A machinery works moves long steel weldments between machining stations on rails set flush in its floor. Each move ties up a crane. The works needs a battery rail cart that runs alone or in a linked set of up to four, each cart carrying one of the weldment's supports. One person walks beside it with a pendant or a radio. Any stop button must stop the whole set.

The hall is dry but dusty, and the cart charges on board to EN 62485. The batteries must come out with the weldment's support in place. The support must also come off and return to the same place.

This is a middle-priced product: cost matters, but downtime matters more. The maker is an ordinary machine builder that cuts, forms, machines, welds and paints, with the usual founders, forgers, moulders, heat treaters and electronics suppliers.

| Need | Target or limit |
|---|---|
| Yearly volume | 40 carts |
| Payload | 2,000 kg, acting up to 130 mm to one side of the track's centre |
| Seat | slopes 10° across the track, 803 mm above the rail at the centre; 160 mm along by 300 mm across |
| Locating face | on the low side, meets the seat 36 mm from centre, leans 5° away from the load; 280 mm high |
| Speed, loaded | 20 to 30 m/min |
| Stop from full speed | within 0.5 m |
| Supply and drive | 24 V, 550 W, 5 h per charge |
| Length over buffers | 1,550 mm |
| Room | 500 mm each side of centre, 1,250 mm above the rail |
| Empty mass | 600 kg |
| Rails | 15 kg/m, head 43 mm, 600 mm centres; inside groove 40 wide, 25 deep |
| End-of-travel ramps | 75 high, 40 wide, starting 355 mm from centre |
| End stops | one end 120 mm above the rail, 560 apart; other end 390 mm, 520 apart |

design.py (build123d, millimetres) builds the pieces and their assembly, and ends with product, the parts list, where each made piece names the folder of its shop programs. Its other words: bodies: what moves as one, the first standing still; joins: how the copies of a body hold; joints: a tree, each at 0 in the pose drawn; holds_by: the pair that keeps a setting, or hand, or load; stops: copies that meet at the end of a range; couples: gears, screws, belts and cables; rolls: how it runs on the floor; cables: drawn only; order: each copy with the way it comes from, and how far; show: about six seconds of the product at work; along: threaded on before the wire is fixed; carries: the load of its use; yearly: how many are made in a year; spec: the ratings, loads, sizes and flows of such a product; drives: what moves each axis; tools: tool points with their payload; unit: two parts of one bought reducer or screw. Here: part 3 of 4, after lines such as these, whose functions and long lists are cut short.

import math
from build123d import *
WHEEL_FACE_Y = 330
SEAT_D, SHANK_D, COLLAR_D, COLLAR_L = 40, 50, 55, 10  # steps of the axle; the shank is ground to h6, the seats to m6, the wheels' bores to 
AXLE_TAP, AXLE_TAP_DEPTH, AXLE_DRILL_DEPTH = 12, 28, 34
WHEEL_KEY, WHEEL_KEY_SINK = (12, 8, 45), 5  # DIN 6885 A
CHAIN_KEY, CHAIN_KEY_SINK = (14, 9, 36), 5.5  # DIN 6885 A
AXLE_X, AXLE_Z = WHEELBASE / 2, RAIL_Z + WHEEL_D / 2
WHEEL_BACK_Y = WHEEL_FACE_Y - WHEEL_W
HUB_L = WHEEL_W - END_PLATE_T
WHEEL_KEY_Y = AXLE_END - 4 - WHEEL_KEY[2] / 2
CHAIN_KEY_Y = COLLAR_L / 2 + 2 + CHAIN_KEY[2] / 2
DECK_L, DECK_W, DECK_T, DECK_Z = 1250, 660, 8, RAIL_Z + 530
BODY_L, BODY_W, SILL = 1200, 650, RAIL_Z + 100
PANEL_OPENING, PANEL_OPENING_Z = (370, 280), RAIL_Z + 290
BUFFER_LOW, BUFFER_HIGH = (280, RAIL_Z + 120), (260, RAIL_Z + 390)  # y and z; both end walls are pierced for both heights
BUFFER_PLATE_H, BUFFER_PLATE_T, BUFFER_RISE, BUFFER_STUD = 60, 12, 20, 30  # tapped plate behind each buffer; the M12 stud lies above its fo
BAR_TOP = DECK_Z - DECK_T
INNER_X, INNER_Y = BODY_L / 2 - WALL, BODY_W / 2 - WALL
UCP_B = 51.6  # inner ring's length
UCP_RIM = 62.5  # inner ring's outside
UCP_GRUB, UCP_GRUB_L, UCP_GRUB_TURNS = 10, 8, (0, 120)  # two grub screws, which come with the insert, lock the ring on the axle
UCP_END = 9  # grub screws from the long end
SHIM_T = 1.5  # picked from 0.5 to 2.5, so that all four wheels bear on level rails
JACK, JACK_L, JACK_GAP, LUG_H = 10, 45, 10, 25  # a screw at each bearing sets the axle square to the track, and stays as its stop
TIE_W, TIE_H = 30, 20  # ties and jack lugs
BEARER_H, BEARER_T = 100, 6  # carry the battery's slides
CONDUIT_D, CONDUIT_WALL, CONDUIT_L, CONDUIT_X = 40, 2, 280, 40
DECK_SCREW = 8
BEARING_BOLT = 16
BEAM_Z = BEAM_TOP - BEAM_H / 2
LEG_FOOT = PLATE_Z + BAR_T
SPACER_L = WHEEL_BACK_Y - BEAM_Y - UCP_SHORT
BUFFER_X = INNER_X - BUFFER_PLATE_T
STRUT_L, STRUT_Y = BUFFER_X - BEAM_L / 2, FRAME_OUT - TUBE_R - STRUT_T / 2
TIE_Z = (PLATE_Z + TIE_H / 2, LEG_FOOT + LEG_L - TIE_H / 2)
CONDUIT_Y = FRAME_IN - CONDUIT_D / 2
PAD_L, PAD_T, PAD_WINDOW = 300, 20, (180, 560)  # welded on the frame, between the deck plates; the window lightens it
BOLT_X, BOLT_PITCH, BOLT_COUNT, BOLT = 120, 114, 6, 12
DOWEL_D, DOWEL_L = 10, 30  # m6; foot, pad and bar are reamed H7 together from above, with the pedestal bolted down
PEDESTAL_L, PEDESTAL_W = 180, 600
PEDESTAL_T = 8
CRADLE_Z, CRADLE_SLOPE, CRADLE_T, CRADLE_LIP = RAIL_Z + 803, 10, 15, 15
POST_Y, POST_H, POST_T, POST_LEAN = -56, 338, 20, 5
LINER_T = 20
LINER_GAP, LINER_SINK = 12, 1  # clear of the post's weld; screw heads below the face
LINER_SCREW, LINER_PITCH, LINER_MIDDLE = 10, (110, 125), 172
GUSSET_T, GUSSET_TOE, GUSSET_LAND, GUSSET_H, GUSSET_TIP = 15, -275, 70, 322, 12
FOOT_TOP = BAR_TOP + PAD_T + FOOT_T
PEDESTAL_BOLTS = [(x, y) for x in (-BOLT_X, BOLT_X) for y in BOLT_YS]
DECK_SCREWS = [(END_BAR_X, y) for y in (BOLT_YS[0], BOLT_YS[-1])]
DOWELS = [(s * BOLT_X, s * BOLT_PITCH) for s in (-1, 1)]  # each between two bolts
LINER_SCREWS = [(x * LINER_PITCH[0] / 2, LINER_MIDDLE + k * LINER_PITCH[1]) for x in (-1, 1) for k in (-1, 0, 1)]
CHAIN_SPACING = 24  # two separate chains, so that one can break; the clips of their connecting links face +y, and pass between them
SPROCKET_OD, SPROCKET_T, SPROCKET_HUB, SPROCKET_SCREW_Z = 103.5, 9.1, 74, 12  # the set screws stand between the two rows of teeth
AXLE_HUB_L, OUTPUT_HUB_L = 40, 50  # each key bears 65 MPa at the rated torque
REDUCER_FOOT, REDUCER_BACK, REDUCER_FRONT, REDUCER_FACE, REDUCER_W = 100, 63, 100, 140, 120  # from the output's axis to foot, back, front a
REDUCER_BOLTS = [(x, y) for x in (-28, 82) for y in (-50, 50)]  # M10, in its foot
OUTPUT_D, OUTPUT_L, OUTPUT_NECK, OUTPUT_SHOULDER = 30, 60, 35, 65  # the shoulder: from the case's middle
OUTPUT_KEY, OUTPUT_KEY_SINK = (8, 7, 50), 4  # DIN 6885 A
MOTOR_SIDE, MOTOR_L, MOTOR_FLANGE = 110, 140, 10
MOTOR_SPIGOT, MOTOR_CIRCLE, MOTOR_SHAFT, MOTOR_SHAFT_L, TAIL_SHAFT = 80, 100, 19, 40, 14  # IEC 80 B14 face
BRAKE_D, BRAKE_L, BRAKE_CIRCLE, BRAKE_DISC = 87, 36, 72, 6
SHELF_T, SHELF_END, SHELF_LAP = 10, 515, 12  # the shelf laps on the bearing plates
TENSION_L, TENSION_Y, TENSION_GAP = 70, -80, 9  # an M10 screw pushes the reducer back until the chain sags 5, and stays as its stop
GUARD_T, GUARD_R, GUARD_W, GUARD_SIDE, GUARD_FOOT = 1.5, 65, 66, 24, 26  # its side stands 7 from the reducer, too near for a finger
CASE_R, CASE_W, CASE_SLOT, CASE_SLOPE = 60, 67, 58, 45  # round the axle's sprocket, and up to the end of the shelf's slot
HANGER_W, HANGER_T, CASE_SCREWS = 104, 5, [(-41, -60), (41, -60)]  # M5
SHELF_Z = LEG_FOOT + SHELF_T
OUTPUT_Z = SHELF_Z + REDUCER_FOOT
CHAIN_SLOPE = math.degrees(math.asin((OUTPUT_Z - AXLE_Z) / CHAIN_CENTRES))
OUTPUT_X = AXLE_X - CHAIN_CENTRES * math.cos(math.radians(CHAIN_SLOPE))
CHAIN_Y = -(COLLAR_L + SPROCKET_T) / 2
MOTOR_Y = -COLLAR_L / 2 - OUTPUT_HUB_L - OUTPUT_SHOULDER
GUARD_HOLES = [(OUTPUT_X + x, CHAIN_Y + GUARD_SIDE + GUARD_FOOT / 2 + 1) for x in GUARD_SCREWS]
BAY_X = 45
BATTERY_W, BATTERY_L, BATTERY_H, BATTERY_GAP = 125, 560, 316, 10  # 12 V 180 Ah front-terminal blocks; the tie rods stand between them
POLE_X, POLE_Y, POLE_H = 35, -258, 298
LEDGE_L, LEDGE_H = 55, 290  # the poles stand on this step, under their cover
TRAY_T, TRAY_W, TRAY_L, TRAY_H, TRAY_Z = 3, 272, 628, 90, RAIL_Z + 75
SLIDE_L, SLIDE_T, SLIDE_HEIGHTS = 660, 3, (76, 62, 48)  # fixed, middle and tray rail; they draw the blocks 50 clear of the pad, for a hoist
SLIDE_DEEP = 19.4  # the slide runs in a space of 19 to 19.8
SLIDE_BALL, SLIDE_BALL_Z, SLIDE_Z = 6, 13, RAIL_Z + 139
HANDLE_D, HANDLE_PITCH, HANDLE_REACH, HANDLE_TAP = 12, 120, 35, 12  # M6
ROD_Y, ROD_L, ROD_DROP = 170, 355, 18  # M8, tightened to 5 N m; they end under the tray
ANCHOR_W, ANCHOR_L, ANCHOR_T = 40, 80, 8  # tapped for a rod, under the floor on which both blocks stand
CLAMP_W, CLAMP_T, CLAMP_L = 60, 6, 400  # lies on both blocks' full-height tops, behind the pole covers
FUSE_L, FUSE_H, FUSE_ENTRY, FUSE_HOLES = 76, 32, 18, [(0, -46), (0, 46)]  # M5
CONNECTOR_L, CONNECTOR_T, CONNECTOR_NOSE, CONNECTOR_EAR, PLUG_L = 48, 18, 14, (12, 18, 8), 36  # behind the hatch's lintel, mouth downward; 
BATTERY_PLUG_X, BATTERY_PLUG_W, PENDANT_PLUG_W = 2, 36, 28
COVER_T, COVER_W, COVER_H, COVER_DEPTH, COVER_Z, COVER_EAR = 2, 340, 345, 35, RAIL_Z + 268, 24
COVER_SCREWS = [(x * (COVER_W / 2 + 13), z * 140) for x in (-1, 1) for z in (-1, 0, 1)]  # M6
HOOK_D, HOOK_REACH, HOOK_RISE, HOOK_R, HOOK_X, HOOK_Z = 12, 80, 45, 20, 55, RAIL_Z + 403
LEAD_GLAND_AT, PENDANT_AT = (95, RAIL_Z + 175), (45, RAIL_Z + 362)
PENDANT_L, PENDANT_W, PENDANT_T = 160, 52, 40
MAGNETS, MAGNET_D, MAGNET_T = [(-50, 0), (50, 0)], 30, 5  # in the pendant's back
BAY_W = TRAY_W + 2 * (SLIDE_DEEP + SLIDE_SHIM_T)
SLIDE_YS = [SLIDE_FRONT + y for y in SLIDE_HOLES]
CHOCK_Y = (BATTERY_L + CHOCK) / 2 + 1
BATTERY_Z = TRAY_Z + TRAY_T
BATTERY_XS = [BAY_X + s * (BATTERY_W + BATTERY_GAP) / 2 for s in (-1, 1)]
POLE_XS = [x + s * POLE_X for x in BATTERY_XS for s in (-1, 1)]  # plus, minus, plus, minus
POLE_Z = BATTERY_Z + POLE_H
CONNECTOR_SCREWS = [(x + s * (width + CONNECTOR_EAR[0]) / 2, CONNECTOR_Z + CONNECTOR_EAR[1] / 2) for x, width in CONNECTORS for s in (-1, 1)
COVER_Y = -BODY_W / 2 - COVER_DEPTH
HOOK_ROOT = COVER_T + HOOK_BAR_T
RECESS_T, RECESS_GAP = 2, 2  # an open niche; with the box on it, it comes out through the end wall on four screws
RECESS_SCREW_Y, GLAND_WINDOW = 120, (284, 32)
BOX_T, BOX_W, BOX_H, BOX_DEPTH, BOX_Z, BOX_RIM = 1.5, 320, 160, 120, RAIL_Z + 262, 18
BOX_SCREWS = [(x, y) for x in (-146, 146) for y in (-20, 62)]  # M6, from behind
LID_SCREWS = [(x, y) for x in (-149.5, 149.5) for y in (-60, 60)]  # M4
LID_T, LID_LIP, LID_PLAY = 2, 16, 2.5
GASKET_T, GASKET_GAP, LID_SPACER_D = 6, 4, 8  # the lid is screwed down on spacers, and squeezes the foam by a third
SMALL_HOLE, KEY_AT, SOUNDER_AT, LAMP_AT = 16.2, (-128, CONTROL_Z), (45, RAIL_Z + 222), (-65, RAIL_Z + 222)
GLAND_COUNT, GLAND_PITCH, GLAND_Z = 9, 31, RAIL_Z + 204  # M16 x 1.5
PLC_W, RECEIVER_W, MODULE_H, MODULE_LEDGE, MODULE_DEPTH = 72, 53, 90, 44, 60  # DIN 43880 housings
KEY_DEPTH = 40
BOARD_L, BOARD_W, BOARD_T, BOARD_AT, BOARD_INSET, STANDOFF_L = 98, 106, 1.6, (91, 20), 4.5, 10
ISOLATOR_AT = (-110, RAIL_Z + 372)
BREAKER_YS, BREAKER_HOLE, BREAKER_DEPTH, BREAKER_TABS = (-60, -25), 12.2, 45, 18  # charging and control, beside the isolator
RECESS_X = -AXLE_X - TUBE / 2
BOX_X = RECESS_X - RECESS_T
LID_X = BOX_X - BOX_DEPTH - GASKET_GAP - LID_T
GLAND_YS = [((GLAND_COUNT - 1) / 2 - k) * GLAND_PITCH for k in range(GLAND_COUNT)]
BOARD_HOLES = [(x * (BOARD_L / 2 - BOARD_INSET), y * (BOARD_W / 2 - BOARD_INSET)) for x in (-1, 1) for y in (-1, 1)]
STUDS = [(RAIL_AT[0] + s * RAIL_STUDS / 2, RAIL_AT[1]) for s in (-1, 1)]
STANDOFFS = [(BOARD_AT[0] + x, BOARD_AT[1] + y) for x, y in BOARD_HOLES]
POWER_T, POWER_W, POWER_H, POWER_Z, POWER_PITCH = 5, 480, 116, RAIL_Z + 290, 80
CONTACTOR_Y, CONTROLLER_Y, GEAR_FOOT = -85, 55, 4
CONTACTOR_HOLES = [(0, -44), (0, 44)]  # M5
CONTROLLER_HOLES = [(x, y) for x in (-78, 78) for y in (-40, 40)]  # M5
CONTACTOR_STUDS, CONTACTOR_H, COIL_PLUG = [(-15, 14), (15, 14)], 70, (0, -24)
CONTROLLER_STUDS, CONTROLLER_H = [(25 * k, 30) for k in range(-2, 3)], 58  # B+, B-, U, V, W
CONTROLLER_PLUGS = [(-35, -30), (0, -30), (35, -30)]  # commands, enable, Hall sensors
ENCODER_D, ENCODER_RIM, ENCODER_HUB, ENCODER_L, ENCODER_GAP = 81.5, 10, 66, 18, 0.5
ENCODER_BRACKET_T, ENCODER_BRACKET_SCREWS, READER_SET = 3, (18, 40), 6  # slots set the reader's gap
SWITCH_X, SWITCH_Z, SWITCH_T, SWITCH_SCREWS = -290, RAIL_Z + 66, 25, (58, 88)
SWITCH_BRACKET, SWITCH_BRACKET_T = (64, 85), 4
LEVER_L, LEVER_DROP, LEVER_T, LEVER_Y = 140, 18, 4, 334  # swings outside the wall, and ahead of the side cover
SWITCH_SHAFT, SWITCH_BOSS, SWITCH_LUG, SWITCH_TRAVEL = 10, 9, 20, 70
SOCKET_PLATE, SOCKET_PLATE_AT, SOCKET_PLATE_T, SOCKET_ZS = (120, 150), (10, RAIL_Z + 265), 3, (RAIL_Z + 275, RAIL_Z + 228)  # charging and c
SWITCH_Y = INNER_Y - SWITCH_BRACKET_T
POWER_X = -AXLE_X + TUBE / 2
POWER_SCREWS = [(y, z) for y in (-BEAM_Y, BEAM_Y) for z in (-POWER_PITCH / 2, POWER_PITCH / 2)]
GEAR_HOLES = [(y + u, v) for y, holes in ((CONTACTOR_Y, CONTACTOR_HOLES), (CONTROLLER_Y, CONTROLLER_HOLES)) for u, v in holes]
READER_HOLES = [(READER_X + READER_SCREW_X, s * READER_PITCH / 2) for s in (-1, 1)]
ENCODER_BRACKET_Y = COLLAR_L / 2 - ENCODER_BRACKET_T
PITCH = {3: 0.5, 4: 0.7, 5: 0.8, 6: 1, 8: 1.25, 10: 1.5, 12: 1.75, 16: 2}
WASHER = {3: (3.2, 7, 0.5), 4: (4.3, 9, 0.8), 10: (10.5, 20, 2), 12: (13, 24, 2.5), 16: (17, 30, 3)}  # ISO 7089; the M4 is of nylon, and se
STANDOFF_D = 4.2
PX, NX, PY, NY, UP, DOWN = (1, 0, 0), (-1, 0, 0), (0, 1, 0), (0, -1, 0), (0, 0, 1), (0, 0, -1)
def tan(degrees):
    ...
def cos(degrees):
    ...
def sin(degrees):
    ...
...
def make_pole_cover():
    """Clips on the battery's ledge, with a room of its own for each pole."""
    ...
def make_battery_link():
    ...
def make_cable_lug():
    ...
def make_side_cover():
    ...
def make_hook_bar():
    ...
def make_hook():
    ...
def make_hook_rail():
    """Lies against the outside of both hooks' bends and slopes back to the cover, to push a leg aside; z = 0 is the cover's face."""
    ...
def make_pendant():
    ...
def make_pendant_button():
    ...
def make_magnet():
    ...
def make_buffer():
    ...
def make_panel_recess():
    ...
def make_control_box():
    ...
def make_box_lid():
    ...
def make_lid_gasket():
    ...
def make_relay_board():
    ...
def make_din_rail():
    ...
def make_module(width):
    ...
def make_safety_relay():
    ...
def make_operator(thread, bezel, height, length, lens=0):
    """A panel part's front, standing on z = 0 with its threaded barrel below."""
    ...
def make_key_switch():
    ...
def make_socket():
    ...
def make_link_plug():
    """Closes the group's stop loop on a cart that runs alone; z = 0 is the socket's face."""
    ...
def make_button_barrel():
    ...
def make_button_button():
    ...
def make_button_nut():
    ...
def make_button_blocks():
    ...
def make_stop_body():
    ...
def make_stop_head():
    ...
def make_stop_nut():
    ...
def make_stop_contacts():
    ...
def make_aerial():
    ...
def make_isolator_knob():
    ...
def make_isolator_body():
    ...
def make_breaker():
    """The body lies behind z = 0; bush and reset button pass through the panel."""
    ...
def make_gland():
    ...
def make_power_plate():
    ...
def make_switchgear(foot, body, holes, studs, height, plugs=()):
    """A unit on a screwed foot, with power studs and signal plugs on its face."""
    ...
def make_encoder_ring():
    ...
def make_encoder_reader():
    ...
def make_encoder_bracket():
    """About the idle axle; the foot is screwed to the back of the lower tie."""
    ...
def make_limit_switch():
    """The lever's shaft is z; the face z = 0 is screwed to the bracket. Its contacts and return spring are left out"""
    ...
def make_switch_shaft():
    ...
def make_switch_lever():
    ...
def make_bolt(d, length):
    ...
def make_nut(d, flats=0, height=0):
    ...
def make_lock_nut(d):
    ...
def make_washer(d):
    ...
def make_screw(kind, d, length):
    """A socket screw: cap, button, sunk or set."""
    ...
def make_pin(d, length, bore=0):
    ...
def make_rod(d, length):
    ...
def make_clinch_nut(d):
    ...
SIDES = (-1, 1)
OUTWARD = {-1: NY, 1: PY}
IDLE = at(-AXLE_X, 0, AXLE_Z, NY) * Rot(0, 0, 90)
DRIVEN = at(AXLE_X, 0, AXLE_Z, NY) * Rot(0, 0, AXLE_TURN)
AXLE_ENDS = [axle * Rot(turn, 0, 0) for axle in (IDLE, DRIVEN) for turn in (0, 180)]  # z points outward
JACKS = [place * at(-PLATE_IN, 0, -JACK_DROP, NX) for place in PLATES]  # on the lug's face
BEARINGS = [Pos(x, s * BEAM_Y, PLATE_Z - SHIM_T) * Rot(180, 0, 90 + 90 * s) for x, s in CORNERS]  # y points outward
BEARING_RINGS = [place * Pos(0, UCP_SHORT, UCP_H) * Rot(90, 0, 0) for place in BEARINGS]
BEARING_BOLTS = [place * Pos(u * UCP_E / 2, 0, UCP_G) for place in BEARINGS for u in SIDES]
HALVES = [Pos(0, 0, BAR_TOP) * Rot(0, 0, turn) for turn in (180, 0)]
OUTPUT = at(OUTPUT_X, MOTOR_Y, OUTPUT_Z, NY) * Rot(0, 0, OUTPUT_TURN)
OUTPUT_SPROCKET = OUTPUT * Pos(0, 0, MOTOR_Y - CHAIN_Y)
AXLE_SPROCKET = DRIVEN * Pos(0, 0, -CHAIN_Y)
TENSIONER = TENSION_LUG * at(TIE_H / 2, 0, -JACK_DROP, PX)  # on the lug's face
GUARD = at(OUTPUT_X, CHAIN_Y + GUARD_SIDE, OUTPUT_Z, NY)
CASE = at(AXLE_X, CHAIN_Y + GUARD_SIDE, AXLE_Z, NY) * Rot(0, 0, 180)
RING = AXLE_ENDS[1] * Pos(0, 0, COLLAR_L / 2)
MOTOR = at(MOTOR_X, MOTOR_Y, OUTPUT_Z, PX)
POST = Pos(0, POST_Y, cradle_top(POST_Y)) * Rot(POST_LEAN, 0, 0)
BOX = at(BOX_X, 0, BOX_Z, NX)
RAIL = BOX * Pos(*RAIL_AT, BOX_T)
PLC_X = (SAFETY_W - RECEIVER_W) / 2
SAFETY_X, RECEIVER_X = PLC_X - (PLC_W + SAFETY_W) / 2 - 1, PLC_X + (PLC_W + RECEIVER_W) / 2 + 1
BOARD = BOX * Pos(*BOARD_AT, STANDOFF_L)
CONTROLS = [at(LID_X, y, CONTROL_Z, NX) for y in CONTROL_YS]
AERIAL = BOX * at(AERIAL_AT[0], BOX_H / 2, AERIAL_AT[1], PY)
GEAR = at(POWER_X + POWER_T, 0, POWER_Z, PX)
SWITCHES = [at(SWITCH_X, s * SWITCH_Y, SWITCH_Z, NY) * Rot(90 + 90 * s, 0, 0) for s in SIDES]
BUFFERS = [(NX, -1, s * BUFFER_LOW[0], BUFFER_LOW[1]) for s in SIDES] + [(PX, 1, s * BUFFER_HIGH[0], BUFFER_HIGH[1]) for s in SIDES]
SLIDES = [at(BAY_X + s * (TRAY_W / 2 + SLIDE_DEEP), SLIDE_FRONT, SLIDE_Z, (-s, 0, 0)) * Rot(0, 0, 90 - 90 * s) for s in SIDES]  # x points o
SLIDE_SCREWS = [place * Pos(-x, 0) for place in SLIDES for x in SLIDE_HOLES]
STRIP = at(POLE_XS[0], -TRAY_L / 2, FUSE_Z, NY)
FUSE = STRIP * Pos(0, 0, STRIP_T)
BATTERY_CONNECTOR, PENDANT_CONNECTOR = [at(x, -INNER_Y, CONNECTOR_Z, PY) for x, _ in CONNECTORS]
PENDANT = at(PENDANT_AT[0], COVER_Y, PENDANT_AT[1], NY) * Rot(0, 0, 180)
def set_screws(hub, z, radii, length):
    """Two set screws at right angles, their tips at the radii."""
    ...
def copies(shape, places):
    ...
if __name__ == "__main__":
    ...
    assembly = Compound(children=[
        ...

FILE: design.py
        *copies(make_bolt(JACK, JACK_L), [place * Pos(0, 0, JACK_L - TIE_H - JACK_GAP) for place in JACKS]),  # Jack screw
        TENSIONER * Pos(0, 0, TENSION_L - TIE_H - TENSION_GAP) * make_bolt(JACK, TENSION_L),  # Tension screw-1
        *copies(make_nut(JACK), [*JACKS, TENSIONER]),  # Jack nut
        Pos(RECESS_X + TIE_W / 2, 0, TIE_Z[0]) * make_lower_tie(),  # Lower tie-1
        Pos(RECESS_X + TIE_W / 2, 0, TIE_Z[1]) * make_upper_tie(),  # Upper tie-1
        *copies(make_conduit(), [Pos(CONDUIT_X, s * CONDUIT_Y, BEAM_Z) for s in SIDES]),  # Conduit
        *copies(make_conduit_bush(), [at(CONDUIT_X + end * CONDUIT_L / 2, s * CONDUIT_Y, BEAM_Z, (end, 0, 0)) for end in SIDES for s in SIDES]),  # Conduit bush
        Pos(0, 0, SHELF_Z - SHELF_T) * make_drive_shelf(),  # Drive shelf-1
        *copies(make_case_hanger(), [CASE * Pos(0, 0, z) for z in (GUARD_T, CASE_W - HANGER_T)]),  # Case hanger
        *copies(make_slide_bearer(), [Pos(BAY_X + s * (BAY_W + BEARER_T) / 2, 0, LEG_FOOT) for s in SIDES]),  # Slide bearer
        at(0, -INNER_Y, 0, NY) * make_hatch_side(),  # Hatch side-1
        at(0, INNER_Y, 0, PY) * make_plain_side(),  # Plain side-1
        at(-INNER_X, 0, 0, NX) * make_panel_end(),  # Panel end-1
        at(INNER_X, 0, 0, PX) * make_tail_end(),  # Tail end-1
        *copies(make_high_strut(), [Pos(BUFFER_X - STRUT_L / 2, s * STRUT_Y, BUFFER_HIGH[1] - BUFFER_RISE) for s in SIDES]),  # High strut
        *copies(make_low_buffer_plate(), [at(x, 0, BUFFER_LOW[1], way) for x, way in ((-BUFFER_X, NX), (-INNER_X, PX))]),  # Low buffer plate
        *copies(make_high_buffer_plate(), [at(x, 0, BUFFER_HIGH[1], way) for x, way in ((INNER_X, NX), (BUFFER_X, PX))]),  # High buffer plate
        at(INNER_X - SOCKET_PLATE_T, 0, 0, PX) * make_socket_plate(),  # Socket plate-1
        *copies(make_switch_bracket(), [at(SWITCH_X + sum(SWITCH_SCREWS) / 2, s * INNER_Y, SWITCH_Z, OUTWARD[-s]) for s in SIDES]),  # Switch bracket
        *copies(make_buffer(), [at(end * BODY_L / 2, y, z, way) for way, end, y, z in BUFFERS]),  # Buffer
        IDLE * make_idle_axle(),  # Idle axle-1
        DRIVEN * make_drive_axle(),  # Drive axle-1
        *copies(make_ucp_housing(), BEARINGS),  # Bearing housing
        *copies(make_ucp_outer_ring(), BEARINGS),  # Bearing insert
        *copies(make_ucp_inner_ring(), BEARING_RINGS),  # Bearing ring
        *copies(make_screw("set", UCP_GRUB, UCP_GRUB_L), [ring * Rot(0, 0, turn) * at(SHANK_D / 2 + UCP_GRUB_L, 0, UCP_B - UCP_END, PX) for ring in BEARING_RINGS for turn in UCP_GRUB_TURNS]),  # Grub screw
        *copies(make_bearing_shim(), [place * Pos(0, 0, -SHIM_T) for place in BEARINGS]),  # Bearing shim
        *copies(make_washer(BEARING_BOLT), BEARING_BOLTS),  # Bearing washer
        *copies(make_bolt(BEARING_BOLT, 45), [place * Pos(0, 0, WASHER[BEARING_BOLT][2]) for place in BEARING_BOLTS]),  # Bearing bolt
        *copies(make_spacer(), [end * Pos(0, 0, WHEEL_BACK_Y - SPACER_L) for end in AXLE_ENDS]),  # Spacer
        *copies(make_key(*WHEEL_KEY), [end * Pos(SEAT_D / 2 - WHEEL_KEY_SINK, 0, WHEEL_KEY_Y) * Rot(0, 90, 0) for end in AXLE_ENDS]),  # Wheel key
        *copies(make_wheel(), [end * Pos(0, 0, WHEEL_BACK_Y) for end in AXLE_ENDS]),  # Wheel
        *copies(make_end_plate(), [end * Pos(0, 0, WHEEL_BACK_Y + HUB_L) for end in AXLE_ENDS]),  # End plate
        *copies(make_screw("sunk", AXLE_TAP, 35), [end * Pos(0, 0, WHEEL_FACE_Y) for end in AXLE_ENDS]),  # Axle screw
        DRIVEN * Pos(SHANK_D / 2 - CHAIN_KEY_SINK, 0, CHAIN_KEY_Y) * Rot(0, 90, 0) * make_key(*CHAIN_KEY),  # Sprocket key-1
        AXLE_SPROCKET * make_sprocket(SHANK_D, AXLE_HUB_L, CHAIN_KEY, CHAIN_KEY_SINK, 8),  # Axle sprocket-1
        *copies(make_screw("set", 8, 10), set_screws(AXLE_SPROCKET, SPROCKET_SCREW_Z, (SHANK_D / 2 + CHAIN_KEY[1] - CHAIN_KEY_SINK, SHANK_D / 2), 10)),  # Axle set screw
        RING * make_encoder_ring(),  # Encoder ring-1
        *copies(make_screw("set", 4, 8), set_screws(RING, ENCODER_RIM + 4, (SHANK_D / 2, SHANK_D / 2), 8)),  # Ring set screw
        at(-AXLE_X, COLLAR_L / 2, AXLE_Z, NY) * make_encoder_bracket(),  # Encoder bracket-1
        at(-AXLE_X, COLLAR_L / 2, AXLE_Z, NY) * make_encoder_reader(),  # Encoder reader-1
        *copies(make_screw("cap", 3, 20), [at(x - AXLE_X, COLLAR_L / 2 + ENCODER_RIM, AXLE_Z + z, PY) for x, z in READER_HOLES]),  # Reader screw
        *copies(make_washer(3), [at(x - AXLE_X, ENCODER_BRACKET_Y, AXLE_Z + z, NY) for x, z in READER_HOLES]),  # Reader washer
        *copies(make_lock_nut(3), [at(x - AXLE_X, ENCODER_BRACKET_Y - WASHER[3][2], AXLE_Z + z, NY) for x, z in READER_HOLES]),  # Reader nut

        *copies(make_screw("cap", 6, 16), [at(RECESS_X + TIE_W + ENCODER_BRACKET_T, ENCODER_BRACKET_Y + y, TIE_Z[0], PX) for y in ENCODER_BRACKET_SCREWS]),  # Bracket screw
        Pos(OUTPUT_X, MOTOR_Y, OUTPUT_Z) * make_reducer_case(),  # Reducer case-1
        OUTPUT * make_reducer_output(),  # Reducer output-1
        MOTOR * make_reducer_input(),  # Reducer input-1
        MOTOR * make_motor_stator(),  # Motor stator-1
        MOTOR * make_motor_rotor(),  # Motor rotor-1
        *copies(make_screw("cap", 6, 20), [MOTOR * Rot(0, 0, a) * Pos(MOTOR_CIRCLE / 2, 0, MOTOR_FLANGE) for a in (45, 135, 225, 315)]),  # Motor screw
        MOTOR * Pos(0, 0, MOTOR_L) * make_brake_body(),  # Brake body-1
        MOTOR * Pos(0, 0, MOTOR_L) * make_brake_disc(),  # Brake disc-1
        *copies(make_screw("cap", 4, 45), [MOTOR * Rot(0, 0, a) * Pos(BRAKE_CIRCLE / 2, 0, MOTOR_L + BRAKE_L) for a in (90, 210, 330)]),  # Brake screw
        OUTPUT_SPROCKET * make_sprocket(OUTPUT_D, OUTPUT_HUB_L, OUTPUT_KEY, OUTPUT_KEY_SINK, 8),  # Output sprocket-1
        *copies(make_screw("set", 8, 20), set_screws(OUTPUT_SPROCKET, SPROCKET_SCREW_Z, (OUTPUT_D / 2 + OUTPUT_KEY[1] - OUTPUT_KEY_SINK, OUTPUT_D / 2), 20)),  # Output set screw
        *copies(make_washer(10), [at(OUTPUT_X + x, MOTOR_Y + y, SHELF_Z - SHELF_T, DOWN) for x, y in REDUCER_BOLTS]),  # Reducer washer
        *copies(make_bolt(10, 30), [at(OUTPUT_X + x, MOTOR_Y + y, SHELF_Z - SHELF_T - WASHER[10][2], DOWN) for x, y in REDUCER_BOLTS]),  # Reducer bolt
        *copies(make_chain(), [at(OUTPUT_X, CHAIN_Y - aside, OUTPUT_Z, NY) * Rot(0, 0, -CHAIN_SLOPE) for aside in (0, CHAIN_SPACING)]),  # Chain
        GUARD * make_chain_guard(),  # Chain guard-1
        GUARD * Pos(0, 0, GUARD_W) * make_guard_side(),  # Guard side-1
        CASE * make_sprocket_case(),  # Sprocket case-1
        CASE * Pos(0, 0, CASE_W) * make_case_side(),  # Case side-1
        *copies(make_screw("cap", 5, 8), [CASE * at(x, y, z, way) for z, way in ((0, DOWN), (CASE_W + GUARD_T, UP)) for x, y in CASE_SCREWS]),  # Case screw
        *copies(make_screw("cap", 6, 10), [Pos(x, y, SHELF_Z + GUARD_T) for x, y in GUARD_HOLES]),  # Guard screw
        *copies(make_limit_switch(), SWITCHES),  # Limit switch
        *copies(make_switch_shaft(), [place * Rot(0, 0, s * SWITCH_TRAVEL / 2) for place, s in zip(SWITCHES, SIDES)]),  # Switch shaft
        *copies(make_switch_lever(), [place * Pos(0, 0, LEVER_Y - SWITCH_Y) * Rot(0, 0, s * LEVER_DROP) for place, s in zip(SWITCHES, SIDES)]),  # Switch lever
        *copies(make_screw("button", 4, 12), [place * Pos(x, 0, SWITCH_BRACKET_T) for place in SWITCHES for x in SWITCH_SCREWS]),  # Switch screw
        *copies(make_socket(), [at(INNER_X, 0, SOCKET_ZS[0], PX)]),  # Charging socket
        *copies(make_socket(), [at(INNER_X, 0, SOCKET_ZS[1], PX)]),  # Link socket
        at(INNER_X + 10, 0, SOCKET_ZS[1], PX) * make_link_plug(),  # Link plug-1
        *copies(make_nut(22, 27, 5), [at(INNER_X - SOCKET_PLATE_T, 0, z, NX) for z in SOCKET_ZS]),  # Socket nut
        at(RECESS_X, 0, PANEL_OPENING_Z, NX) * make_panel_recess(),  # Panel recess-1
        *copies(make_screw("button", 6, 12), [at(BOX_X, y, z, NX) for y in (-RECESS_SCREW_Y, RECESS_SCREW_Y) for z in TIE_Z]),  # Recess screw
        at(BOX_X, *ISOLATOR_AT, NX) * make_isolator_knob(),  # Isolator knob-1
        at(RECESS_X, *ISOLATOR_AT, PX) * make_isolator_body(),  # Isolator body-1
        at(RECESS_X, BREAKER_YS[0], ISOLATOR_AT[1], NX) * make_breaker(),  # Charging breaker-1
        at(RECESS_X, BREAKER_YS[1], ISOLATOR_AT[1], NX) * make_breaker(),  # Control breaker-1
        *copies(make_nut(12, 15, 3), [at(BOX_X, y, ISOLATOR_AT[1], NX) for y in BREAKER_YS]),  # Breaker nut
        BOX * make_control_box(),  # Control box-1
        *copies(make_clinch_nut(6), [BOX * Pos(x, y, BOX_T) for x, y in BOX_SCREWS]),  # Box nut
        *copies(make_screw("cap", 6, 10), [BOX * at(x, y, -RECESS_T, DOWN) for x, y in BOX_SCREWS]),  # Box screw
        *copies(make_clinch_nut(4), [BOX * at(x, y, BOX_DEPTH - BOX_T, DOWN) for x, y in LID_SCREWS]),  # Lid nut
        *copies(make_pin(4, 8), [BOX * Pos(x, y) for x, y in STUDS]),  # Rail stud
        *copies(make_pin(STANDOFF_D, STANDOFF_L, 3), [BOX * Pos(x, y) for x, y in STANDOFFS]),  # Standoff
        *copies(make_gland(), [*[at(BOX_X, y, GLAND_Z, PX) for y in GLAND_YS], at(LEAD_GLAND_AT[0], COVER_Y, LEAD_GLAND_AT[1], NY)]),  # Gland
        *copies(make_nut(16, 22, 5), [*[at(BOX_X - BOX_T, y, GLAND_Z, NX) for y in GLAND_YS], at(LEAD_GLAND_AT[0], COVER_Y + COVER_T, LEAD_GLAND_AT[1], PY)]),  # Gland nut
        AERIAL * make_aerial(),  # Aerial-1
        AERIAL * at(0, 0, -BOX_T, DOWN) * make_nut(6),  # Aerial nut-1
        RAIL * make_din_rail(),  # DIN rail-1
        *copies(make_nut(4), [BOX * Pos(x, y, BOX_T + 1) for x, y in STUDS]),  # Rail nut
        RAIL * Pos(SAFETY_X, 0) * make_safety_relay(),  # Safety relay-1
        RAIL * Pos(PLC_X, 0) * make_module(PLC_W),  # PLC-1
        RAIL * Pos(RECEIVER_X, 0) * make_module(RECEIVER_W),  # Radio receiver-1
        BOARD * make_relay_board(),  # Relay board-1
        *copies(make_screw("button", 3, 8), [BOARD * Pos(x, y, BOARD_T) for x, y in BOARD_HOLES]),  # Board screw
        at(LID_X + LID_T, 0, BOX_Z, PX) * make_lid_gasket(),  # Lid gasket-1
        *copies(make_pin(LID_SPACER_D, GASKET_GAP, WASHER[4][0]), [BOX * Pos(x, y, BOX_DEPTH) for x, y in LID_SCREWS]),  # Lid spacer
        at(LID_X, 0, BOX_Z, PX) * make_box_lid(),  # Box lid-1
        *copies(make_washer(4), [at(LID_X, y, BOX_Z + z, NX) for y, z in LID_SCREWS]),  # Lid washer
        *copies(make_screw("button", 4, 12), [at(LID_X - WASHER[4][2], y, BOX_Z + z, NX) for y, z in LID_SCREWS]),  # Lid screw
        CONTROLS[0] * make_button_barrel(),  # Stop bezel-1
        CONTROLS[0] * make_button_button(),  # Stop button-1
        CONTROLS[1] * make_button_barrel(),  # Start bezel-1
        CONTROLS[1] * make_button_button(),  # Start button-1
        *copies(make_button_nut(), CONTROLS[:2]),  # Button nut
        *copies(make_button_blocks(), CONTROLS[:2]),  # Button contacts
        CONTROLS[2] * make_stop_body(),  # Emergency stop-1
        CONTROLS[2] * make_stop_head(),  # Emergency head-1
        CONTROLS[2] * make_stop_nut(),  # Emergency nut-1
        CONTROLS[2] * make_stop_contacts(),  # Emergency contacts-1
        at(LID_X, *KEY_AT, NX) * make_key_switch(),  # Key switch-1
        at(LID_X, *SOUNDER_AT, NX) * make_operator(16, 19, 4, 30),  # Sounder-1
        at(LID_X, *LAMP_AT, NX) * make_operator(16, 19, 2, 30, 13),  # Fault lamp-1
        *copies(make_nut(16, 19, 3), [at(LID_X + LID_T, y, z, PX) for y, z in (KEY_AT, SOUNDER_AT, LAMP_AT)]),  # Panel nut
        at(POWER_X, 0, POWER_Z, PX) * make_power_plate(),  # Power plate-1
        *copies(make_screw("cap", 5, 12), [GEAR * Pos(y, z) for y, z in POWER_SCREWS]),  # Plate screw
        GEAR * Pos(CONTACTOR_Y, 0) * make_switchgear((56, 102), (54, 70), CONTACTOR_HOLES, CONTACTOR_STUDS, CONTACTOR_H, [COIL_PLUG]),  # Contactor-1
        GEAR * Pos(CONTROLLER_Y, 0) * make_switchgear((172, 104), (138, 100), CONTROLLER_HOLES, CONTROLLER_STUDS, CONTROLLER_H, CONTROLLER_PLUGS),  # Motor controller-1
        *copies(make_screw("cap", 5, 10), [GEAR * Pos(y, z, GEAR_FOOT) for y, z in GEAR_HOLES]),  # Gear screw
        *copies(make_slide_shim(), [at(BAY_X + s * BAY_W / 2, y, SLIDE_Z, (-s, 0, 0)) for s in SIDES for y in SLIDE_YS]),  # Slide shim
        *copies(make_fixed_rail(), SLIDES),  # Fixed rail
        *copies(make_middle_rail(), SLIDES),  # Middle rail
        *copies(make_tray_rail(), SLIDES),  # Tray rail
        *copies(make_screw("button", 5, 16), [place * Pos(0, 0, SLIDE_T) for place in SLIDE_SCREWS]),  # Slide screw
        *copies(make_screw("button", 5, 8), [place * at(0, 0, SLIDE_DEEP - SLIDE_T, DOWN) for place in SLIDE_SCREWS]),  # Tray screw
        *copies(make_clinch_nut(5), [place * Pos(0, 0, SLIDE_DEEP + TRAY_T) for place in SLIDE_SCREWS]),  # Tray nut
        Pos(BAY_X, 0, TRAY_Z) * make_battery_tray(),  # Battery tray-1
        *copies(make_battery_chock(), [Pos(BAY_X, s * CHOCK_Y, BATTERY_Z) for s in SIDES]),  # Battery chock
        *copies(make_rod_anchor(), [Pos(BAY_X, s * ROD_Y, TRAY_Z) for s in SIDES]),  # Rod anchor
        at(BAY_X, -TRAY_L / 2, SLIDE_Z, NY) * make_tray_handle(),  # Tray handle-1
        *copies(make_screw("cap", 6, 12), [at(BAY_X + s * HANDLE_PITCH / 2, TRAY_T - TRAY_L / 2, SLIDE_Z, PY) for s in SIDES]),  # Handle screw
        STRIP * make_fuse_strip(),  # Fuse strip-1
        FUSE * make_main_fuse(),  # Main fuse-1
        *copies(make_screw("cap", 5, 10), [FUSE * Pos(x, y, GEAR_FOOT) for x, y in FUSE_HOLES]),  # Fuse screw
        *copies(make_battery(), [Pos(x, 0, BATTERY_Z) for x in BATTERY_XS]),  # Battery
        Pos(BAY_X, POLE_Y, POLE_Z) * make_battery_link(),  # Battery link-1
        *copies(make_cable_lug(), [Pos(x, POLE_Y, POLE_Z) * Rot(0, 0, -90) for x in POLE_XS[::3]]),  # Cable lug
        *copies(make_bolt(8, 16), [Pos(x, POLE_Y, POLE_Z + 3) for x in POLE_XS]),  # Pole bolt
        *copies(make_pole_cover(), [Pos(x, 0, BATTERY_Z + LEDGE_H) for x in BATTERY_XS]),  # Pole cover
        *copies(make_rod(8, ROD_L), [Pos(BAY_X, s * ROD_Y, TRAY_Z - ROD_DROP + ROD_L) for s in SIDES]),  # Tie rod
        Pos(BAY_X, 0, BATTERY_Z + BATTERY_H) * make_battery_clamp(),  # Battery clamp-1
        *copies(make_nut(8), [at(BAY_X, s * ROD_Y, TRAY_Z - ANCHOR_T, DOWN) for s in SIDES]),  # Rod nut
        *copies(make_lock_nut(8), [Pos(BAY_X, s * ROD_Y, BATTERY_Z + BATTERY_H + CLAMP_T) for s in SIDES]),  # Clamp nut
        BATTERY_CONNECTOR * make_connector(BATTERY_PLUG_W),  # Battery connector-1
        BATTERY_CONNECTOR * make_plug(BATTERY_PLUG_W),  # Battery plug-1
        PENDANT_CONNECTOR * make_connector(PENDANT_PLUG_W),  # Pendant connector-1
        PENDANT_CONNECTOR * make_plug(PENDANT_PLUG_W),  # Pendant plug-1
        *copies(make_screw("button", 4, 12), [at(x, -BODY_W / 2, z, NY) for x, z in CONNECTOR_SCREWS]),  # Connector screw
        at(BAY_X, COVER_Y, COVER_Z, PY) * make_side_cover(),  # Side cover-1
        at(BAY_X, COVER_Y + COVER_T, HOOK_Z, PY) * make_hook_bar(),  # Hook bar-1
        *copies(make_hook(), [at(BAY_X + s * HOOK_X, COVER_Y + HOOK_ROOT, HOOK_Z, NY) for s in SIDES]),  # Hook
        at(BAY_X, COVER_Y, HOOK_Z, NY) * make_hook_rail(),  # Hook rail-1
        *copies(make_screw("button", 6, 10), [at(BAY_X + x, -BODY_W / 2 - COVER_T, COVER_Z + z, NY) for x, z in COVER_SCREWS]),  # Cover screw
        PENDANT * make_pendant(),  # Pendant-1
        *copies(make_pendant_button(), [PENDANT * Pos(x, 0, PENDANT_T) for x in (-45, 0)]),  # Pendant button
        *copies(make_magnet(), [PENDANT * Pos(x, y) for x, y in MAGNETS]),  # Pendant magnet
        *copies(make_deck(), HALVES),  # Deck
        *copies(make_deck_pad(), HALVES),  # Deck pad
        *copies(make_screw("sunk", DECK_SCREW, 25), [half * Pos(x, y, DECK_T) for half in HALVES for x, y in DECK_SCREWS]),  # Deck screw
        *copies(make_pin(DOWEL_D, DOWEL_L), [at(x, y, FOOT_TOP, DOWN) for x, y in DOWELS]),  # Dowel
        Pos(0, 0, BAR_TOP + PAD_T) * make_pedestal_foot(),  # Pedestal foot-1
        *copies(make_pedestal_cheek(), [at(x, 0, FOOT_TOP, PX) for x in (-PEDESTAL_L / 2, PEDESTAL_L / 2 - PEDESTAL_T)]),  # Pedestal cheek
        at(0, PEDESTAL_W / 2, FOOT_TOP, NY) * make_pedestal_high_end(),  # Pedestal high end-1
        at(0, -PEDESTAL_W / 2, FOOT_TOP, PY) * make_pedestal_low_end(),  # Pedestal low end-1
        at(0, POST_Y, FOOT_TOP, NY) * make_pedestal_rib(),  # Pedestal rib-1
        Pos(0, 0, CRADLE_Z) * Rot(CRADLE_SLOPE, 0, 0) * Pos(0, 0, -CRADLE_T) * make_cradle(),  # Cradle-1
        POST * make_post(),  # Post-1
        at(-GUSSET_T / 2, 0, 0, PX) * make_gusset(),  # Gusset-1
        POST * make_post_liner(),  # Post liner-1
        *copies(make_screw("sunk", LINER_SCREW, 55), [POST * at(x, LINER_T - LINER_SINK, z, PY) for x, z in LINER_SCREWS]),  # Liner screw
        *copies(make_lock_nut(LINER_SCREW), [POST * at(x, -POST_T, z, NY) for x, z in LINER_SCREWS]),  # Liner nut
        *copies(make_washer(BOLT), [Pos(x, y, FOOT_TOP) for x, y in PEDESTAL_BOLTS]),  # Pedestal washer
        *copies(make_bolt(BOLT, 55), [Pos(x, y, FOOT_TOP + WASHER[BOLT][2]) for x, y in PEDESTAL_BOLTS]),  # Pedestal bolt
    ])


# ---------------------------------------------------------------- product
YELLOW, BLACK, PALE = "#e2b11e paint", "#151515 paint", "#d9d6cc paint"
RED, GREEN = "#b8281c plastic", "#3d6b35 plastic"
S235, DC01 = "mild steel S235", "steel DC01"


def made(name, material=S235, finish=YELLOW, **more):
    return {name: {"folder": name.lower().replace(" ", "_"), "material": material, "finish": finish, **more}}


def bought(name, what, finish=None, material=None, grams=None, threads=None):
    entry = {"bought": what, "finish": finish, "material": material, "grams": grams, "threads": threads}
    return {name: {key: value for key, value in entry.items() if value}}


def thread(d, start, end, pitch=0, male=False):
    return {"male": male, "d": d, "pitch": pitch or PITCH[d], "from": list(start), "to": list(end)}


def barrel(d, pitch, length):
    return [thread(d, (0, 0, 0), (0, 0, -length), pitch, True)]


def collar(d, pitch, length):
    return [thread(d, (0, 0, 0), (0, 0, length), pitch)]


def hub_threads(d, outside, z, radii):
    return [thread(d, (outside / 2, 0, z), (radii[0], 0, z)), thread(d, (0, outside / 2, z), (0, radii[1], z))]


def ear_threads(width):
    """Brass inserts in a connector's ears."""
    x, y = (width + CONNECTOR_EAR[0]) / 2, CONNECTOR_EAR[1] / 2
    return [thread(4, (s * x, y, 0), (s * x, y, CONNECTOR_EAR[2])) for s in SIDES]


def n(name, *numbers):
    return [f"{name}-{k}" for k in numbers or (1,)]


def every(name, count):
    return n(name, *range(1, count + 1))


def put(names, way=None, travel=60, **more):
    return {"put": names, **({"from": list(way), "travel": travel} if way else {}), **more}


def axis_of(place, way=UP):
    """A direction of a placed piece, in the cart."""
    return tuple(round(v, 5) for v in (place * Pos(way)).position - place.position)


def point_of(place, x, y, z):
    return tuple((place * Pos(x, y, z)).position)


def cable(d, *corners, finish="black rubber"):
    """A cable laid from corner to corner, each turned on a radius of 3.4 diameters, or on its fourth number."""
    points, radii = [Vector(c[:3]) for c in corners], [c[3] if len(c) > 3 else 3.4 * d for c in corners]
    ways = [(b - a).normalized() for a, b in zip(points, points[1:])]
    through = [(points[0], ways[0])]
    for corner, radius, before, after in zip(points[1:], radii[1:], ways, ways[1:]):
        back = radius * tan(before.get_angle(after) / 2)
        through += [(corner - before * back, before), (corner + after * back, after)]
    through.append((points[-1], ways[-1]))
    return {"d": d, "finish": finish, "through": [["frame", [round(v, 1) for v in p], [round(v, 3) for v in w]] for p, w in through]}


def to(point, x=None, y=None, z=None):
    """The point, moved to the coordinates given."""
    return tuple(old if new is None else new for old, new in zip(point, (x, y, z)))


def loop(a, b, x):
    """Corners of a loop from one terminal out to x and back to another."""
    return [a, to(a, x), to(b, x), b]


def in_conduit(side, x, y, z):
    return (x, side * CONDUIT_Y + y, BEAM_Z + z)


def in_box(x, y, z):
    """A point in the control box: to the right, upward, and out from its back."""
    return point_of(BOX, x, y, z)


def at_depth(point, depth):
    """The point, moved to that distance from the control box's back."""
    return to(point, BOX_X - depth)


def into_box(gland, terminal, x=-385, aside=0, depth=40):
    """Corners from x behind a gland, through it, to a terminal under the PLC or, at that depth, to a plug of the board."""
    start = (x, GLAND_YS[gland] + aside, GLAND_Z)
    if terminal[1] > 0:
        return [start, at_depth(start, 18), to(terminal, z=GLAND_Z), terminal]
    return loop(start, terminal, BOX_X - depth)


BEARING = "pillow block UCP210, shaft 50, 57.2 high, bolts 159 apart"
REDUCER = "helical-bevel reducer 40:1, 250 N m, foot mounted, axis height 100, output 30 x 60, input 19"
MOTOR_NAME = "brushless DC motor 24 V 550 W, 1500 rpm, 3.5 N m, 28 A, with Hall sensors"
BRAKE = "spring-applied brake 4 N m, 24 V 20 W, bore 14, with hand release"
SWITCH = "roller-lever limit switch, 1 NC, 24 V, IP67, spring return, long lever with wide offset roller"
PENDANT_NAME = "pendant with forward and back buttons and a stop button with 2 NC, 24 V, screened lead"
BUTTON = "industrial push button 22 mm, momentary, raised, 1 NO + 1 NC"
STOP = "emergency stop button 22 mm, 40 mm head, twist release, 2 NC"
ISOLATOR = "battery isolator switch 100 A, 48 V, panel hole 22"
BATTERY = "sealed lead-acid battery 12 V 180 Ah, front terminals M8, with clip-on terminal cover"
SLIDE = "heavy telescopic ball slide 76 x 19 x 660, full extension, 225 kg a pair, locks shut and open, with disconnect"
BATTERY_PLUGS = "keyed latching battery connector, 2 poles, 24 V 80 A, touch-proof"
PENDANT_PLUGS = "keyed latching signal connector, 8 poles, 24 V 2 A"
LINK_PLUGS = "keyed signal socket, 8 poles, 24 V 2 A, panel hole 22, with latching bridge plug"

pieces = {}

for entry in (
    *map(made, ("Long beam", "Pedestal bar", "End bar", "Front leg", "Rear leg", "Bearing plate", "Lower tie", "Upper tie", "Conduit", "Drive shelf", "Jack lug",
                "Lifting block", "Slide bearer", "Hatch side", "Plain side", "Panel end", "Tail end", "Socket plate", "Switch bracket", "Deck", "Deck pad", "Pedestal foot",
                "Pedestal cheek", "Pedestal high end", "Pedestal low end", "Pedestal rib", "Cradle", "Post", "Gusset", "Hook",
                "Case hanger", "Beam cap", "Low buffer plate", "High buffer plate", "High strut", "Hook bar", "Hook rail")),
    made("Side cover", DC01),
    made("Post liner", "acetal (POM)", "#8d8468 plastic"),
    made("Wheel", "alloy steel 42CrMo4", "#eeebe4 paint"),
    made("Idle axle", "steel C45", "blackened steel"),
    made("Drive axle", "steel C45", "blackened steel"),
    made("Spacer", S235, "blackened steel"),
    made("End plate", "steel C45", "blackened steel"),
    *[made(name, DC01, BLACK) for name in ("Chain guard", "Guard side", "Sprocket case", "Case side")],
    made("Encoder bracket", S235, "zinc steel"),
    *[made(name, S235, BLACK) for name in ("Battery tray", "Battery chock", "Rod anchor", "Fuse strip", "Battery clamp")],
    made("Panel recess", DC01, BLACK),
    made("Control box", DC01, PALE),
    made("Box lid", DC01, PALE),
    made("Lid gasket", "foam", "black foam"),
    made("Power plate", S235, "zinc steel"),
    *[made(name, "galvanised steel DX51D", "zinc steel") for name in ("Bearing shim", "Slide shim")],
    made("Relay board", "FR4", "green"),
    bought("Buffer", "polyurethane crane buffer 80 x 100, stud M12", RED, "TPU", 620, barrel(12, 0, BUFFER_STUD)),
    bought("Conduit bush", "ribbed push-in rubber cable bush for 40 mm conduit", "black rubber", "rubber EPDM", 4),
    bought("Bearing housing", BEARING, "#23302a paint", "cast iron", 2020),
    bought("Bearing insert", BEARING, "bright steel", "bearing steel 100Cr6", 429),
    bought("Bearing ring", BEARING, "bright steel", "bearing steel 100Cr6", 345,
           [thread(UCP_GRUB, *[(d / 2 * cos(turn), d / 2 * sin(turn), UCP_B - UCP_END) for d in (UCP_RIM, SHANK_D)]) for turn in UCP_GRUB_TURNS]),
    bought("Wheel key", "parallel key DIN6885 A 12 x 8 x 45, steel C45", "steel", "steel C45", 32),
    bought("Sprocket key", "parallel key DIN6885 A 14 x 9 x 36, steel C45", "steel", "steel C45", 33),
    bought("Axle sprocket", "double sprocket for two separate chains 10B-1, 24 apart, 19 teeth, 40 long, bore 50, keyway 14", "steel", "steel C45", 1050, hub_threads(8, SPROCKET_HUB, SPROCKET_SCREW_Z, (28.8, SHANK_D / 2))),
    bought("Output sprocket", "double sprocket for two separate chains 10B-1, 24 apart, 19 teeth, 50 long, bore 30, keyway 8", "steel", "steel C45", 1730, hub_threads(8, SPROCKET_HUB, SPROCKET_SCREW_Z, (18.3, OUTPUT_D / 2))),
    bought("Chain", "roller chain 10B-1, simplex, 50 pitches, with connecting link", "grey steel", "steel", 750),
    bought("Reducer case", REDUCER, "#3c4a57 paint", "cast iron", 9500,
           [*[thread(10, (x, y, -REDUCER_FOOT), (x, y, 22 - REDUCER_FOOT)) for x, y in REDUCER_BOLTS],
            *[thread(6, (REDUCER_FACE, MOTOR_CIRCLE / 2 * cos(a), MOTOR_CIRCLE / 2 * sin(a)), (REDUCER_FACE - 15, MOTOR_CIRCLE / 2 * cos(a), MOTOR_CIRCLE / 2 * sin(a))) for a in (45, 135, 225, 315)]]),
    # The reducer's helical stages and all its teeth are left out
    bought("Reducer output", REDUCER, "bright steel", "case-hardening steel 16MnCr5", 2200),
    bought("Reducer input", REDUCER, "bright steel", "case-hardening steel 16MnCr5", 500),
    bought("Motor stator", MOTOR_NAME, BLACK, "aluminium 6063-T6", 4300,
           [thread(4, (BRAKE_CIRCLE / 2 * cos(a), BRAKE_CIRCLE / 2 * sin(a), MOTOR_L), (BRAKE_CIRCLE / 2 * cos(a), BRAKE_CIRCLE / 2 * sin(a), MOTOR_L - 12)) for a in (90, 210, 330)]),
    bought("Motor rotor", MOTOR_NAME, "bright steel", "steel C45", 1900),
    bought("Brake body", BRAKE, BLACK, S235, 950),
    bought("Brake disc", BRAKE, "black linings", "aluminium 6061-T6", 80),
    bought("Encoder ring", "magnetic encoder ring 81, bore 50, 128 poles", "blackened steel", S235, 340, hub_threads(4, ENCODER_HUB, ENCODER_RIM + 4, (SHANK_D / 2, SHANK_D / 2))),
    bought("Encoder reader", "magnetic encoder reader, incremental, 24 V 50 mA, IP67", "zinc", "zinc", 32),
    bought("Limit switch", SWITCH, "black plastic", "zinc", 210, [thread(4, (x, 0, 0), (x, 0, -12)) for x in SWITCH_SCREWS]),
    bought("Switch shaft", SWITCH, "bright steel", "stainless steel 303", 24),
    bought("Switch lever", SWITCH, "#c9c6c0 paint", "aluminium 6061-T6", 55),
    bought("Charging socket", "keyed touch-proof charging socket, 2 poles, 24 V 30 A, with a drive-inhibit contact that the plug opens, panel hole 22", "black plastic", "PA6", 30, barrel(22, 1, 24)),
    bought("Link socket", LINK_PLUGS, "black plastic", "PA6", 25, barrel(22, 1, 24)),
    bought("Link plug", LINK_PLUGS, "black plastic", "PA6", 8),
    bought("Socket nut", "panel nut M22 x 1", "black plastic", "PA6", 2, collar(22, 1, 5)),
    bought("Isolator knob", ISOLATOR, "black plastic", "PA6", 30, barrel(22, 1.5, 14)),
    bought("Isolator body", ISOLATOR, "black plastic", "PA6", 160, collar(22, 1.5, 14)),
    *[bought(f"{name} breaker", f"push-to-reset thermal circuit breaker {amps} A, 32 V DC, bush M12 x 1", "black plastic", "PA6", 22, [thread(12, (0, 0, 10), (0, 0, 0), 1, True)])
      for name, amps in (("Charging", 30), ("Control", 5))],
    bought("Breaker nut", "panel nut M12 x 1", "black plastic", "PA6", 1, collar(12, 1, 3)),
    bought("Lid spacer", "aluminium round spacer M4 x 4, plain, outside 8", "aluminium", "aluminium 6061-T6", 0.4),
    bought("Gland", "black nylon gland M16 x 1.5 with moulded seal, cable 4.5 to 10 mm", "black plastic", "PA6", 7, barrel(16, 1.5, 8)),
    bought("Gland nut", "gland locknut M16 x 1.5", "black plastic", "PA6", 2, collar(16, 1.5, 5)),
    bought("DIN rail", "top-hat rail EN 60715 35 x 7.5, 180 long", "zinc steel", "galvanised steel DX51D", 62),
    bought("Safety relay", "two-channel safety relay 24 V 2.5 W, 3 NO 6 A, cross-short detection, monitored reset, rail clip", "#e0c020 plastic", "PC-ABS V0", 190),
    bought("PLC", "compact PLC 24 V 3 W, 8 inputs, 4 outputs, 0-10 V output, RS-485 port, rail clip", "#7d858c plastic", "PC-ABS V0", 190),
    bought("Radio receiver", "radio remote receiver 433 MHz, 24 V 2 W, with two stop relays, rail clip", "#2f3a44 plastic", "PC-ABS V0", 140),
    *[bought(f"{name} bezel", BUTTON, colour, "pa66", 12, [thread(22, (0, 0, -1), (0, 0, -14), 1.5, True)]) for name, colour in (("Stop", RED), ("Start", GREEN))],
    *[bought(f"{name} button", BUTTON, colour, "pc", 2.5) for name, colour in (("Stop", RED), ("Start", GREEN))],
    bought("Button nut", BUTTON, "grey plastic", "pa66", 3, [thread(22, (0, 0, -2), (0, 0, -7), 1.5)]),
    bought("Button contacts", BUTTON, "grey plastic", "pa66", 30),
    bought("Emergency stop", STOP, "black plastic", "pa6", 14, [thread(22, (0, 0, -13), (0, 0, -0.5), 1.5, True)]),
    bought("Emergency head", STOP, RED, "pa6", 14),
    bought("Emergency nut", STOP, "grey plastic", "pa6", 4, [thread(22, (0, 0, -8), (0, 0, -2), 1.5)]),
    bought("Emergency contacts", STOP, "grey plastic", "pa6", 28),
    bought("Aerial", "stub aerial 433 MHz, bulkhead thread M6", "black plastic", "TPU", 9, barrel(6, 0, 8)),
    bought("Key switch", "key selector switch 16 mm, 3 positions, 3 poles, 24 V 3 A", "black plastic", "zinc", 34, barrel(16, 1, KEY_DEPTH)),
    bought("Sounder", "panel buzzer 16 mm, 24 V 20 mA", "#9a9a92 plastic", "PA6", 10, barrel(16, 1, 30)),
    bought("Fault lamp", "fault lamp 16 mm, red LED, 24 V 15 mA, plastic body", RED, "PC", 10, barrel(16, 1, 30)),
    bought("Panel nut", "panel nut M16 x 1", "zinc steel", "steel", 3, collar(16, 1, 3)),
    bought("Main fuse", "bolt-down fuse 80 A, 32 V, in its covered holder", "#8a2a20 plastic", "PBT-GF30 V0", 120),
    bought("Contactor", "DC contactor 100 A, coil 24 V 8 W, with mirror contact", "#4b4f52 plastic", "PBT-GF30 V0", 420),
    bought("Motor controller", "brushless motor controller 24 V, 40 A, current limit set to 56 A, regenerative, with 24 V enable input and low-voltage cut-off", "aluminium", "aluminium 6063-T6", 1100),
    bought("Battery", BATTERY, "#55595c plastic", "ABS", 54000, [thread(8, (s * POLE_X, POLE_Y, POLE_H), (s * POLE_X, POLE_Y, POLE_H - 16)) for s in SIDES]),
    bought("Pole cover", BATTERY, "#2a2c2e plastic", "ABS", 35),
    *[bought(f"{name} rail", SLIDE, "zinc steel", DC01, grams) for name, grams in (("Fixed", 1570), ("Middle", 1350), ("Tray", 920))],
    bought("Tray handle", "bow handle, rod 12, 120 centres, tapped M6", "black plastic", "aluminium 6061-T6", 50, [thread(6, (s * HANDLE_PITCH / 2, 0, 0), (s * HANDLE_PITCH / 2, 0, HANDLE_TAP)) for s in SIDES]),
    bought("Battery connector", BATTERY_PLUGS, RED, "PC", 60, ear_threads(BATTERY_PLUG_W)),
    bought("Battery plug", BATTERY_PLUGS, RED, "PC", 50),
    bought("Pendant connector", PENDANT_PLUGS, "black plastic", "PA6", 30, ear_threads(PENDANT_PLUG_W)),
    bought("Pendant plug", PENDANT_PLUGS, "black plastic", "PA6", 25),
    bought("Battery link", "battery link bar 20 x 3, tinned copper, sleeved between its holes", "tin", "copper", 35),
    bought("Cable lug", "crimp cable lug 10 mm2, hole M8", "tin", "copper", 9),
    bought("Pendant", PENDANT_NAME, "#26262a plastic", "ABS", 280),
    bought("Pendant button", PENDANT_NAME, "#dcdcd6 plastic", "ABS", 4),
    *[bought(name, what, finish) for name, what, finish in (
        ("Jack screw", "ISO4017 M10x45", None), ("Tension screw", f"ISO4017 M10x{TENSION_L}", None), ("Jack nut", "ISO4032 M10", None), ("Grub screw", "ISO4026 M10x8", None),
        ("Bearing washer", "ISO7089 M16", None), ("Bearing bolt", "ISO4017 M16x45", None), ("Axle screw", "ISO10642 M12x35", "blackened steel"),
        ("Axle set screw", "ISO4026 M8x10", None), ("Output set screw", "ISO4026 M8x20", None), ("Ring set screw", "ISO4026 M4x8", None), ("Reader screw", "ISO4762 M3x20", None),
        ("Reader washer", "ISO7089 M3", None), ("Reader nut", "ISO10511 M3", None), ("Lid washer", "NYLON M4", None), ("Clamp nut", "ISO7040 M8", None),
        ("Bracket screw", "ISO4762 M6x16", None), ("Motor screw", "ISO4762 M6x20", None), ("Brake screw", "ISO4762 M4x45", "blackened steel"), ("Reducer washer", "ISO7089 M10", None),
        ("Reducer bolt", "ISO4017 M10x30", None), ("Guard screw", "ISO4762 M6x10", None), ("Case screw", "ISO4762 M5x8", None),
        ("Switch screw", "ISO7380 M4x12", None), ("Recess screw", "ISO7380 M6x12", "blackened steel"),
        ("Box nut", "CLINCH M6", None), ("Box screw", "ISO4762 M6x10", None), ("Lid nut", "CLINCH M4", None), ("Rail stud", "STUD M4x8", None), ("Standoff", "STANDOFF M3x10", None),
        ("Rail nut", "ISO4032 M4", None), ("Aerial nut", "ISO4032 M6", None), ("Pendant magnet", "MAGNET 30x5", None),
        ("Board screw", "ISO7380 M3x8", None), ("Lid screw", "ISO7380 M4x12", None), ("Plate screw", "ISO4762 M5x12", None),
        ("Gear screw", "ISO4762 M5x10", None), ("Pole bolt", "ISO4017 M8x16", None), ("Tie rod", f"ROD M8x{ROD_L}", None), ("Rod nut", "ISO4032 M8", None),
        ("Slide screw", "ISO7380 M5x16", None), ("Tray screw", "ISO7380 M5x8", None), ("Tray nut", "CLINCH M5", None), ("Handle screw", "ISO4762 M6x12", None),
        ("Fuse screw", "ISO4762 M5x10", None), ("Connector screw", "ISO7380 M4x12", None), ("Cover screw", "ISO7380 M6x10", YELLOW), ("Deck screw", "ISO10642 M8x25", YELLOW), ("Dowel", "ISO2338 10x30", None),
        ("Liner screw", "ISO10642 M10x55", None), ("Liner nut", "ISO7040 M10", "blackened steel"), ("Pedestal washer", "ISO7089 M12", "blackened steel"),
        ("Pedestal bolt", "ISO4017 M12x55", "blackened steel"))],
):
    pieces.update(entry)

LEGS = [*n("Front leg", 1, 2), *n("Rear leg", 1, 2)]
BARS = [*n("Pedestal bar", 1, 2), *n("End bar", 1, 2)]
SIDE_WALLS = ["Hatch side-1", "Plain side-1"]
CHEEKS = n("Pedestal cheek", 1, 2)
BUFFER_PLATES = [*every("Low buffer plate", 2), *every("High buffer plate", 2)]
STRUTS, BEARERS, CHOCKS = every("High strut", 2), every("Slide bearer", 2), every("Battery chock", 2)

# Plate and sections are MAG welded, the sheet guards TIG welded; all are painted afterwards.
welds = [
    *[(bar, beam) for bar in BARS for beam in n("Long beam", 1, 2)], *zip(every("Beam cap", 4), n("Long beam", 1, 2, 1, 2)),
    *zip(LEGS, n("Long beam", 1, 2, 1, 2)), *zip(every("Bearing plate", 4), LEGS), *zip(n("Conduit", 1, 2), n("Long beam", 1, 2)),
    *zip(every("Lifting block", 4), n("Long beam", 1, 2, 1, 2)), *zip(every("Lifting block", 4), n("End bar", 1, 1, 2, 2)), *zip(every("Jack lug", 4), every("Bearing plate", 4)),
    *[("Upper tie-1", leg) for leg in LEGS[:2]], *[("Lower tie-1", plate) for plate in n("Bearing plate", 1, 2)],
    *[("Drive shelf-1", other) for other in (*LEGS[2:], *n("Bearing plate", 3, 4), BEARERS[1], *every("Case hanger", 2), "Jack lug-5")],
    *[(plate, wall) for plates in (BUFFER_PLATES, every("Bearing plate", 4)) for plate, wall in zip(plates, ["Panel end-1"] * 2 + ["Tail end-1"] * 2)],
    *zip(BUFFER_PLATES, SIDE_WALLS * 2), *zip(BUFFER_PLATES, [*n("Bearing plate", 1, 2), *STRUTS]), *zip(STRUTS, LEGS[2:]),
    ("Guard side-1", "Chain guard-1"), ("Case side-1", "Sprocket case-1"),
    *[(wall, other) for wall in SIDE_WALLS for other in (*BARS, *BEARERS, "Panel end-1", "Tail end-1")],
    *zip(n("Switch bracket", 1, 2), SIDE_WALLS), ("Socket plate-1", "Tail end-1"), *[(pad, bar) for pad in every("Deck pad", 2) for bar in BARS[:2]],
    *[(part, "Battery tray-1") for part in (*CHOCKS, *every("Rod anchor", 2), "Fuse strip-1")],
    *[("Pedestal foot-1", other) for other in (*CHEEKS, "Pedestal high end-1", "Pedestal low end-1", "Pedestal rib-1")],
    *[(cheek, other) for cheek in CHEEKS for other in ("Pedestal high end-1", "Pedestal low end-1", "Pedestal rib-1", "Cradle-1")],
    ("Post-1", "Cradle-1"), ("Gusset-1", "Cradle-1"), ("Gusset-1", "Post-1"),
    ("Hook bar-1", "Side cover-1"), *[(hook, other) for hook in every("Hook", 2) for other in ("Hook bar-1", "Side cover-1")],
    *[("Hook rail-1", other) for other in (*every("Hook", 2), "Side cover-1")],
]
# The buffers and the screws of wheelsets, bearings, drive, guards and switches go in with medium threadlocker; they stand as plain threads
joins = [
    *[[a, b, "weld"] for a, b in welds],
    *[[part, "Control box-1", "press"] for part in (*every("Box nut", 4), *every("Lid nut", 4), *every("Rail stud", 2), *every("Standoff", 4))],
    *[[bush, tube, "press"] for bush, tube in zip(every("Conduit bush", 4), n("Conduit", 1, 2, 1, 2))],
    *[[dowel, pad, "press"] for dowel, pad in zip(every("Dowel", 2), every("Deck pad", 2))],
    *[[nut, "Battery tray-1", "press"] for nut in every("Tray nut", 8)],
    *[[module, "DIN rail-1", "clamp"] for module in ("Safety relay-1", "PLC-1", "Radio receiver-1")],
    ["Lid gasket-1", "Box lid-1", "glue"], ["Link plug-1", "Link socket-1", "snap"],
    *[[magnet, other, kind] for magnet in every("Pendant magnet", 2) for other, kind in (("Pendant-1", "glue"), ("Side cover-1", "magnet"))],
]


def turning(a, b):
    """What turns with an axle, at its ends a and b."""
    return [copy for name in ("Bearing ring", "Spacer", "Wheel key", "Wheel", "End plate", "Axle screw") for copy in n(name, a, b)] + n("Grub screw", *range(2 * a - 1, 2 * b + 1))
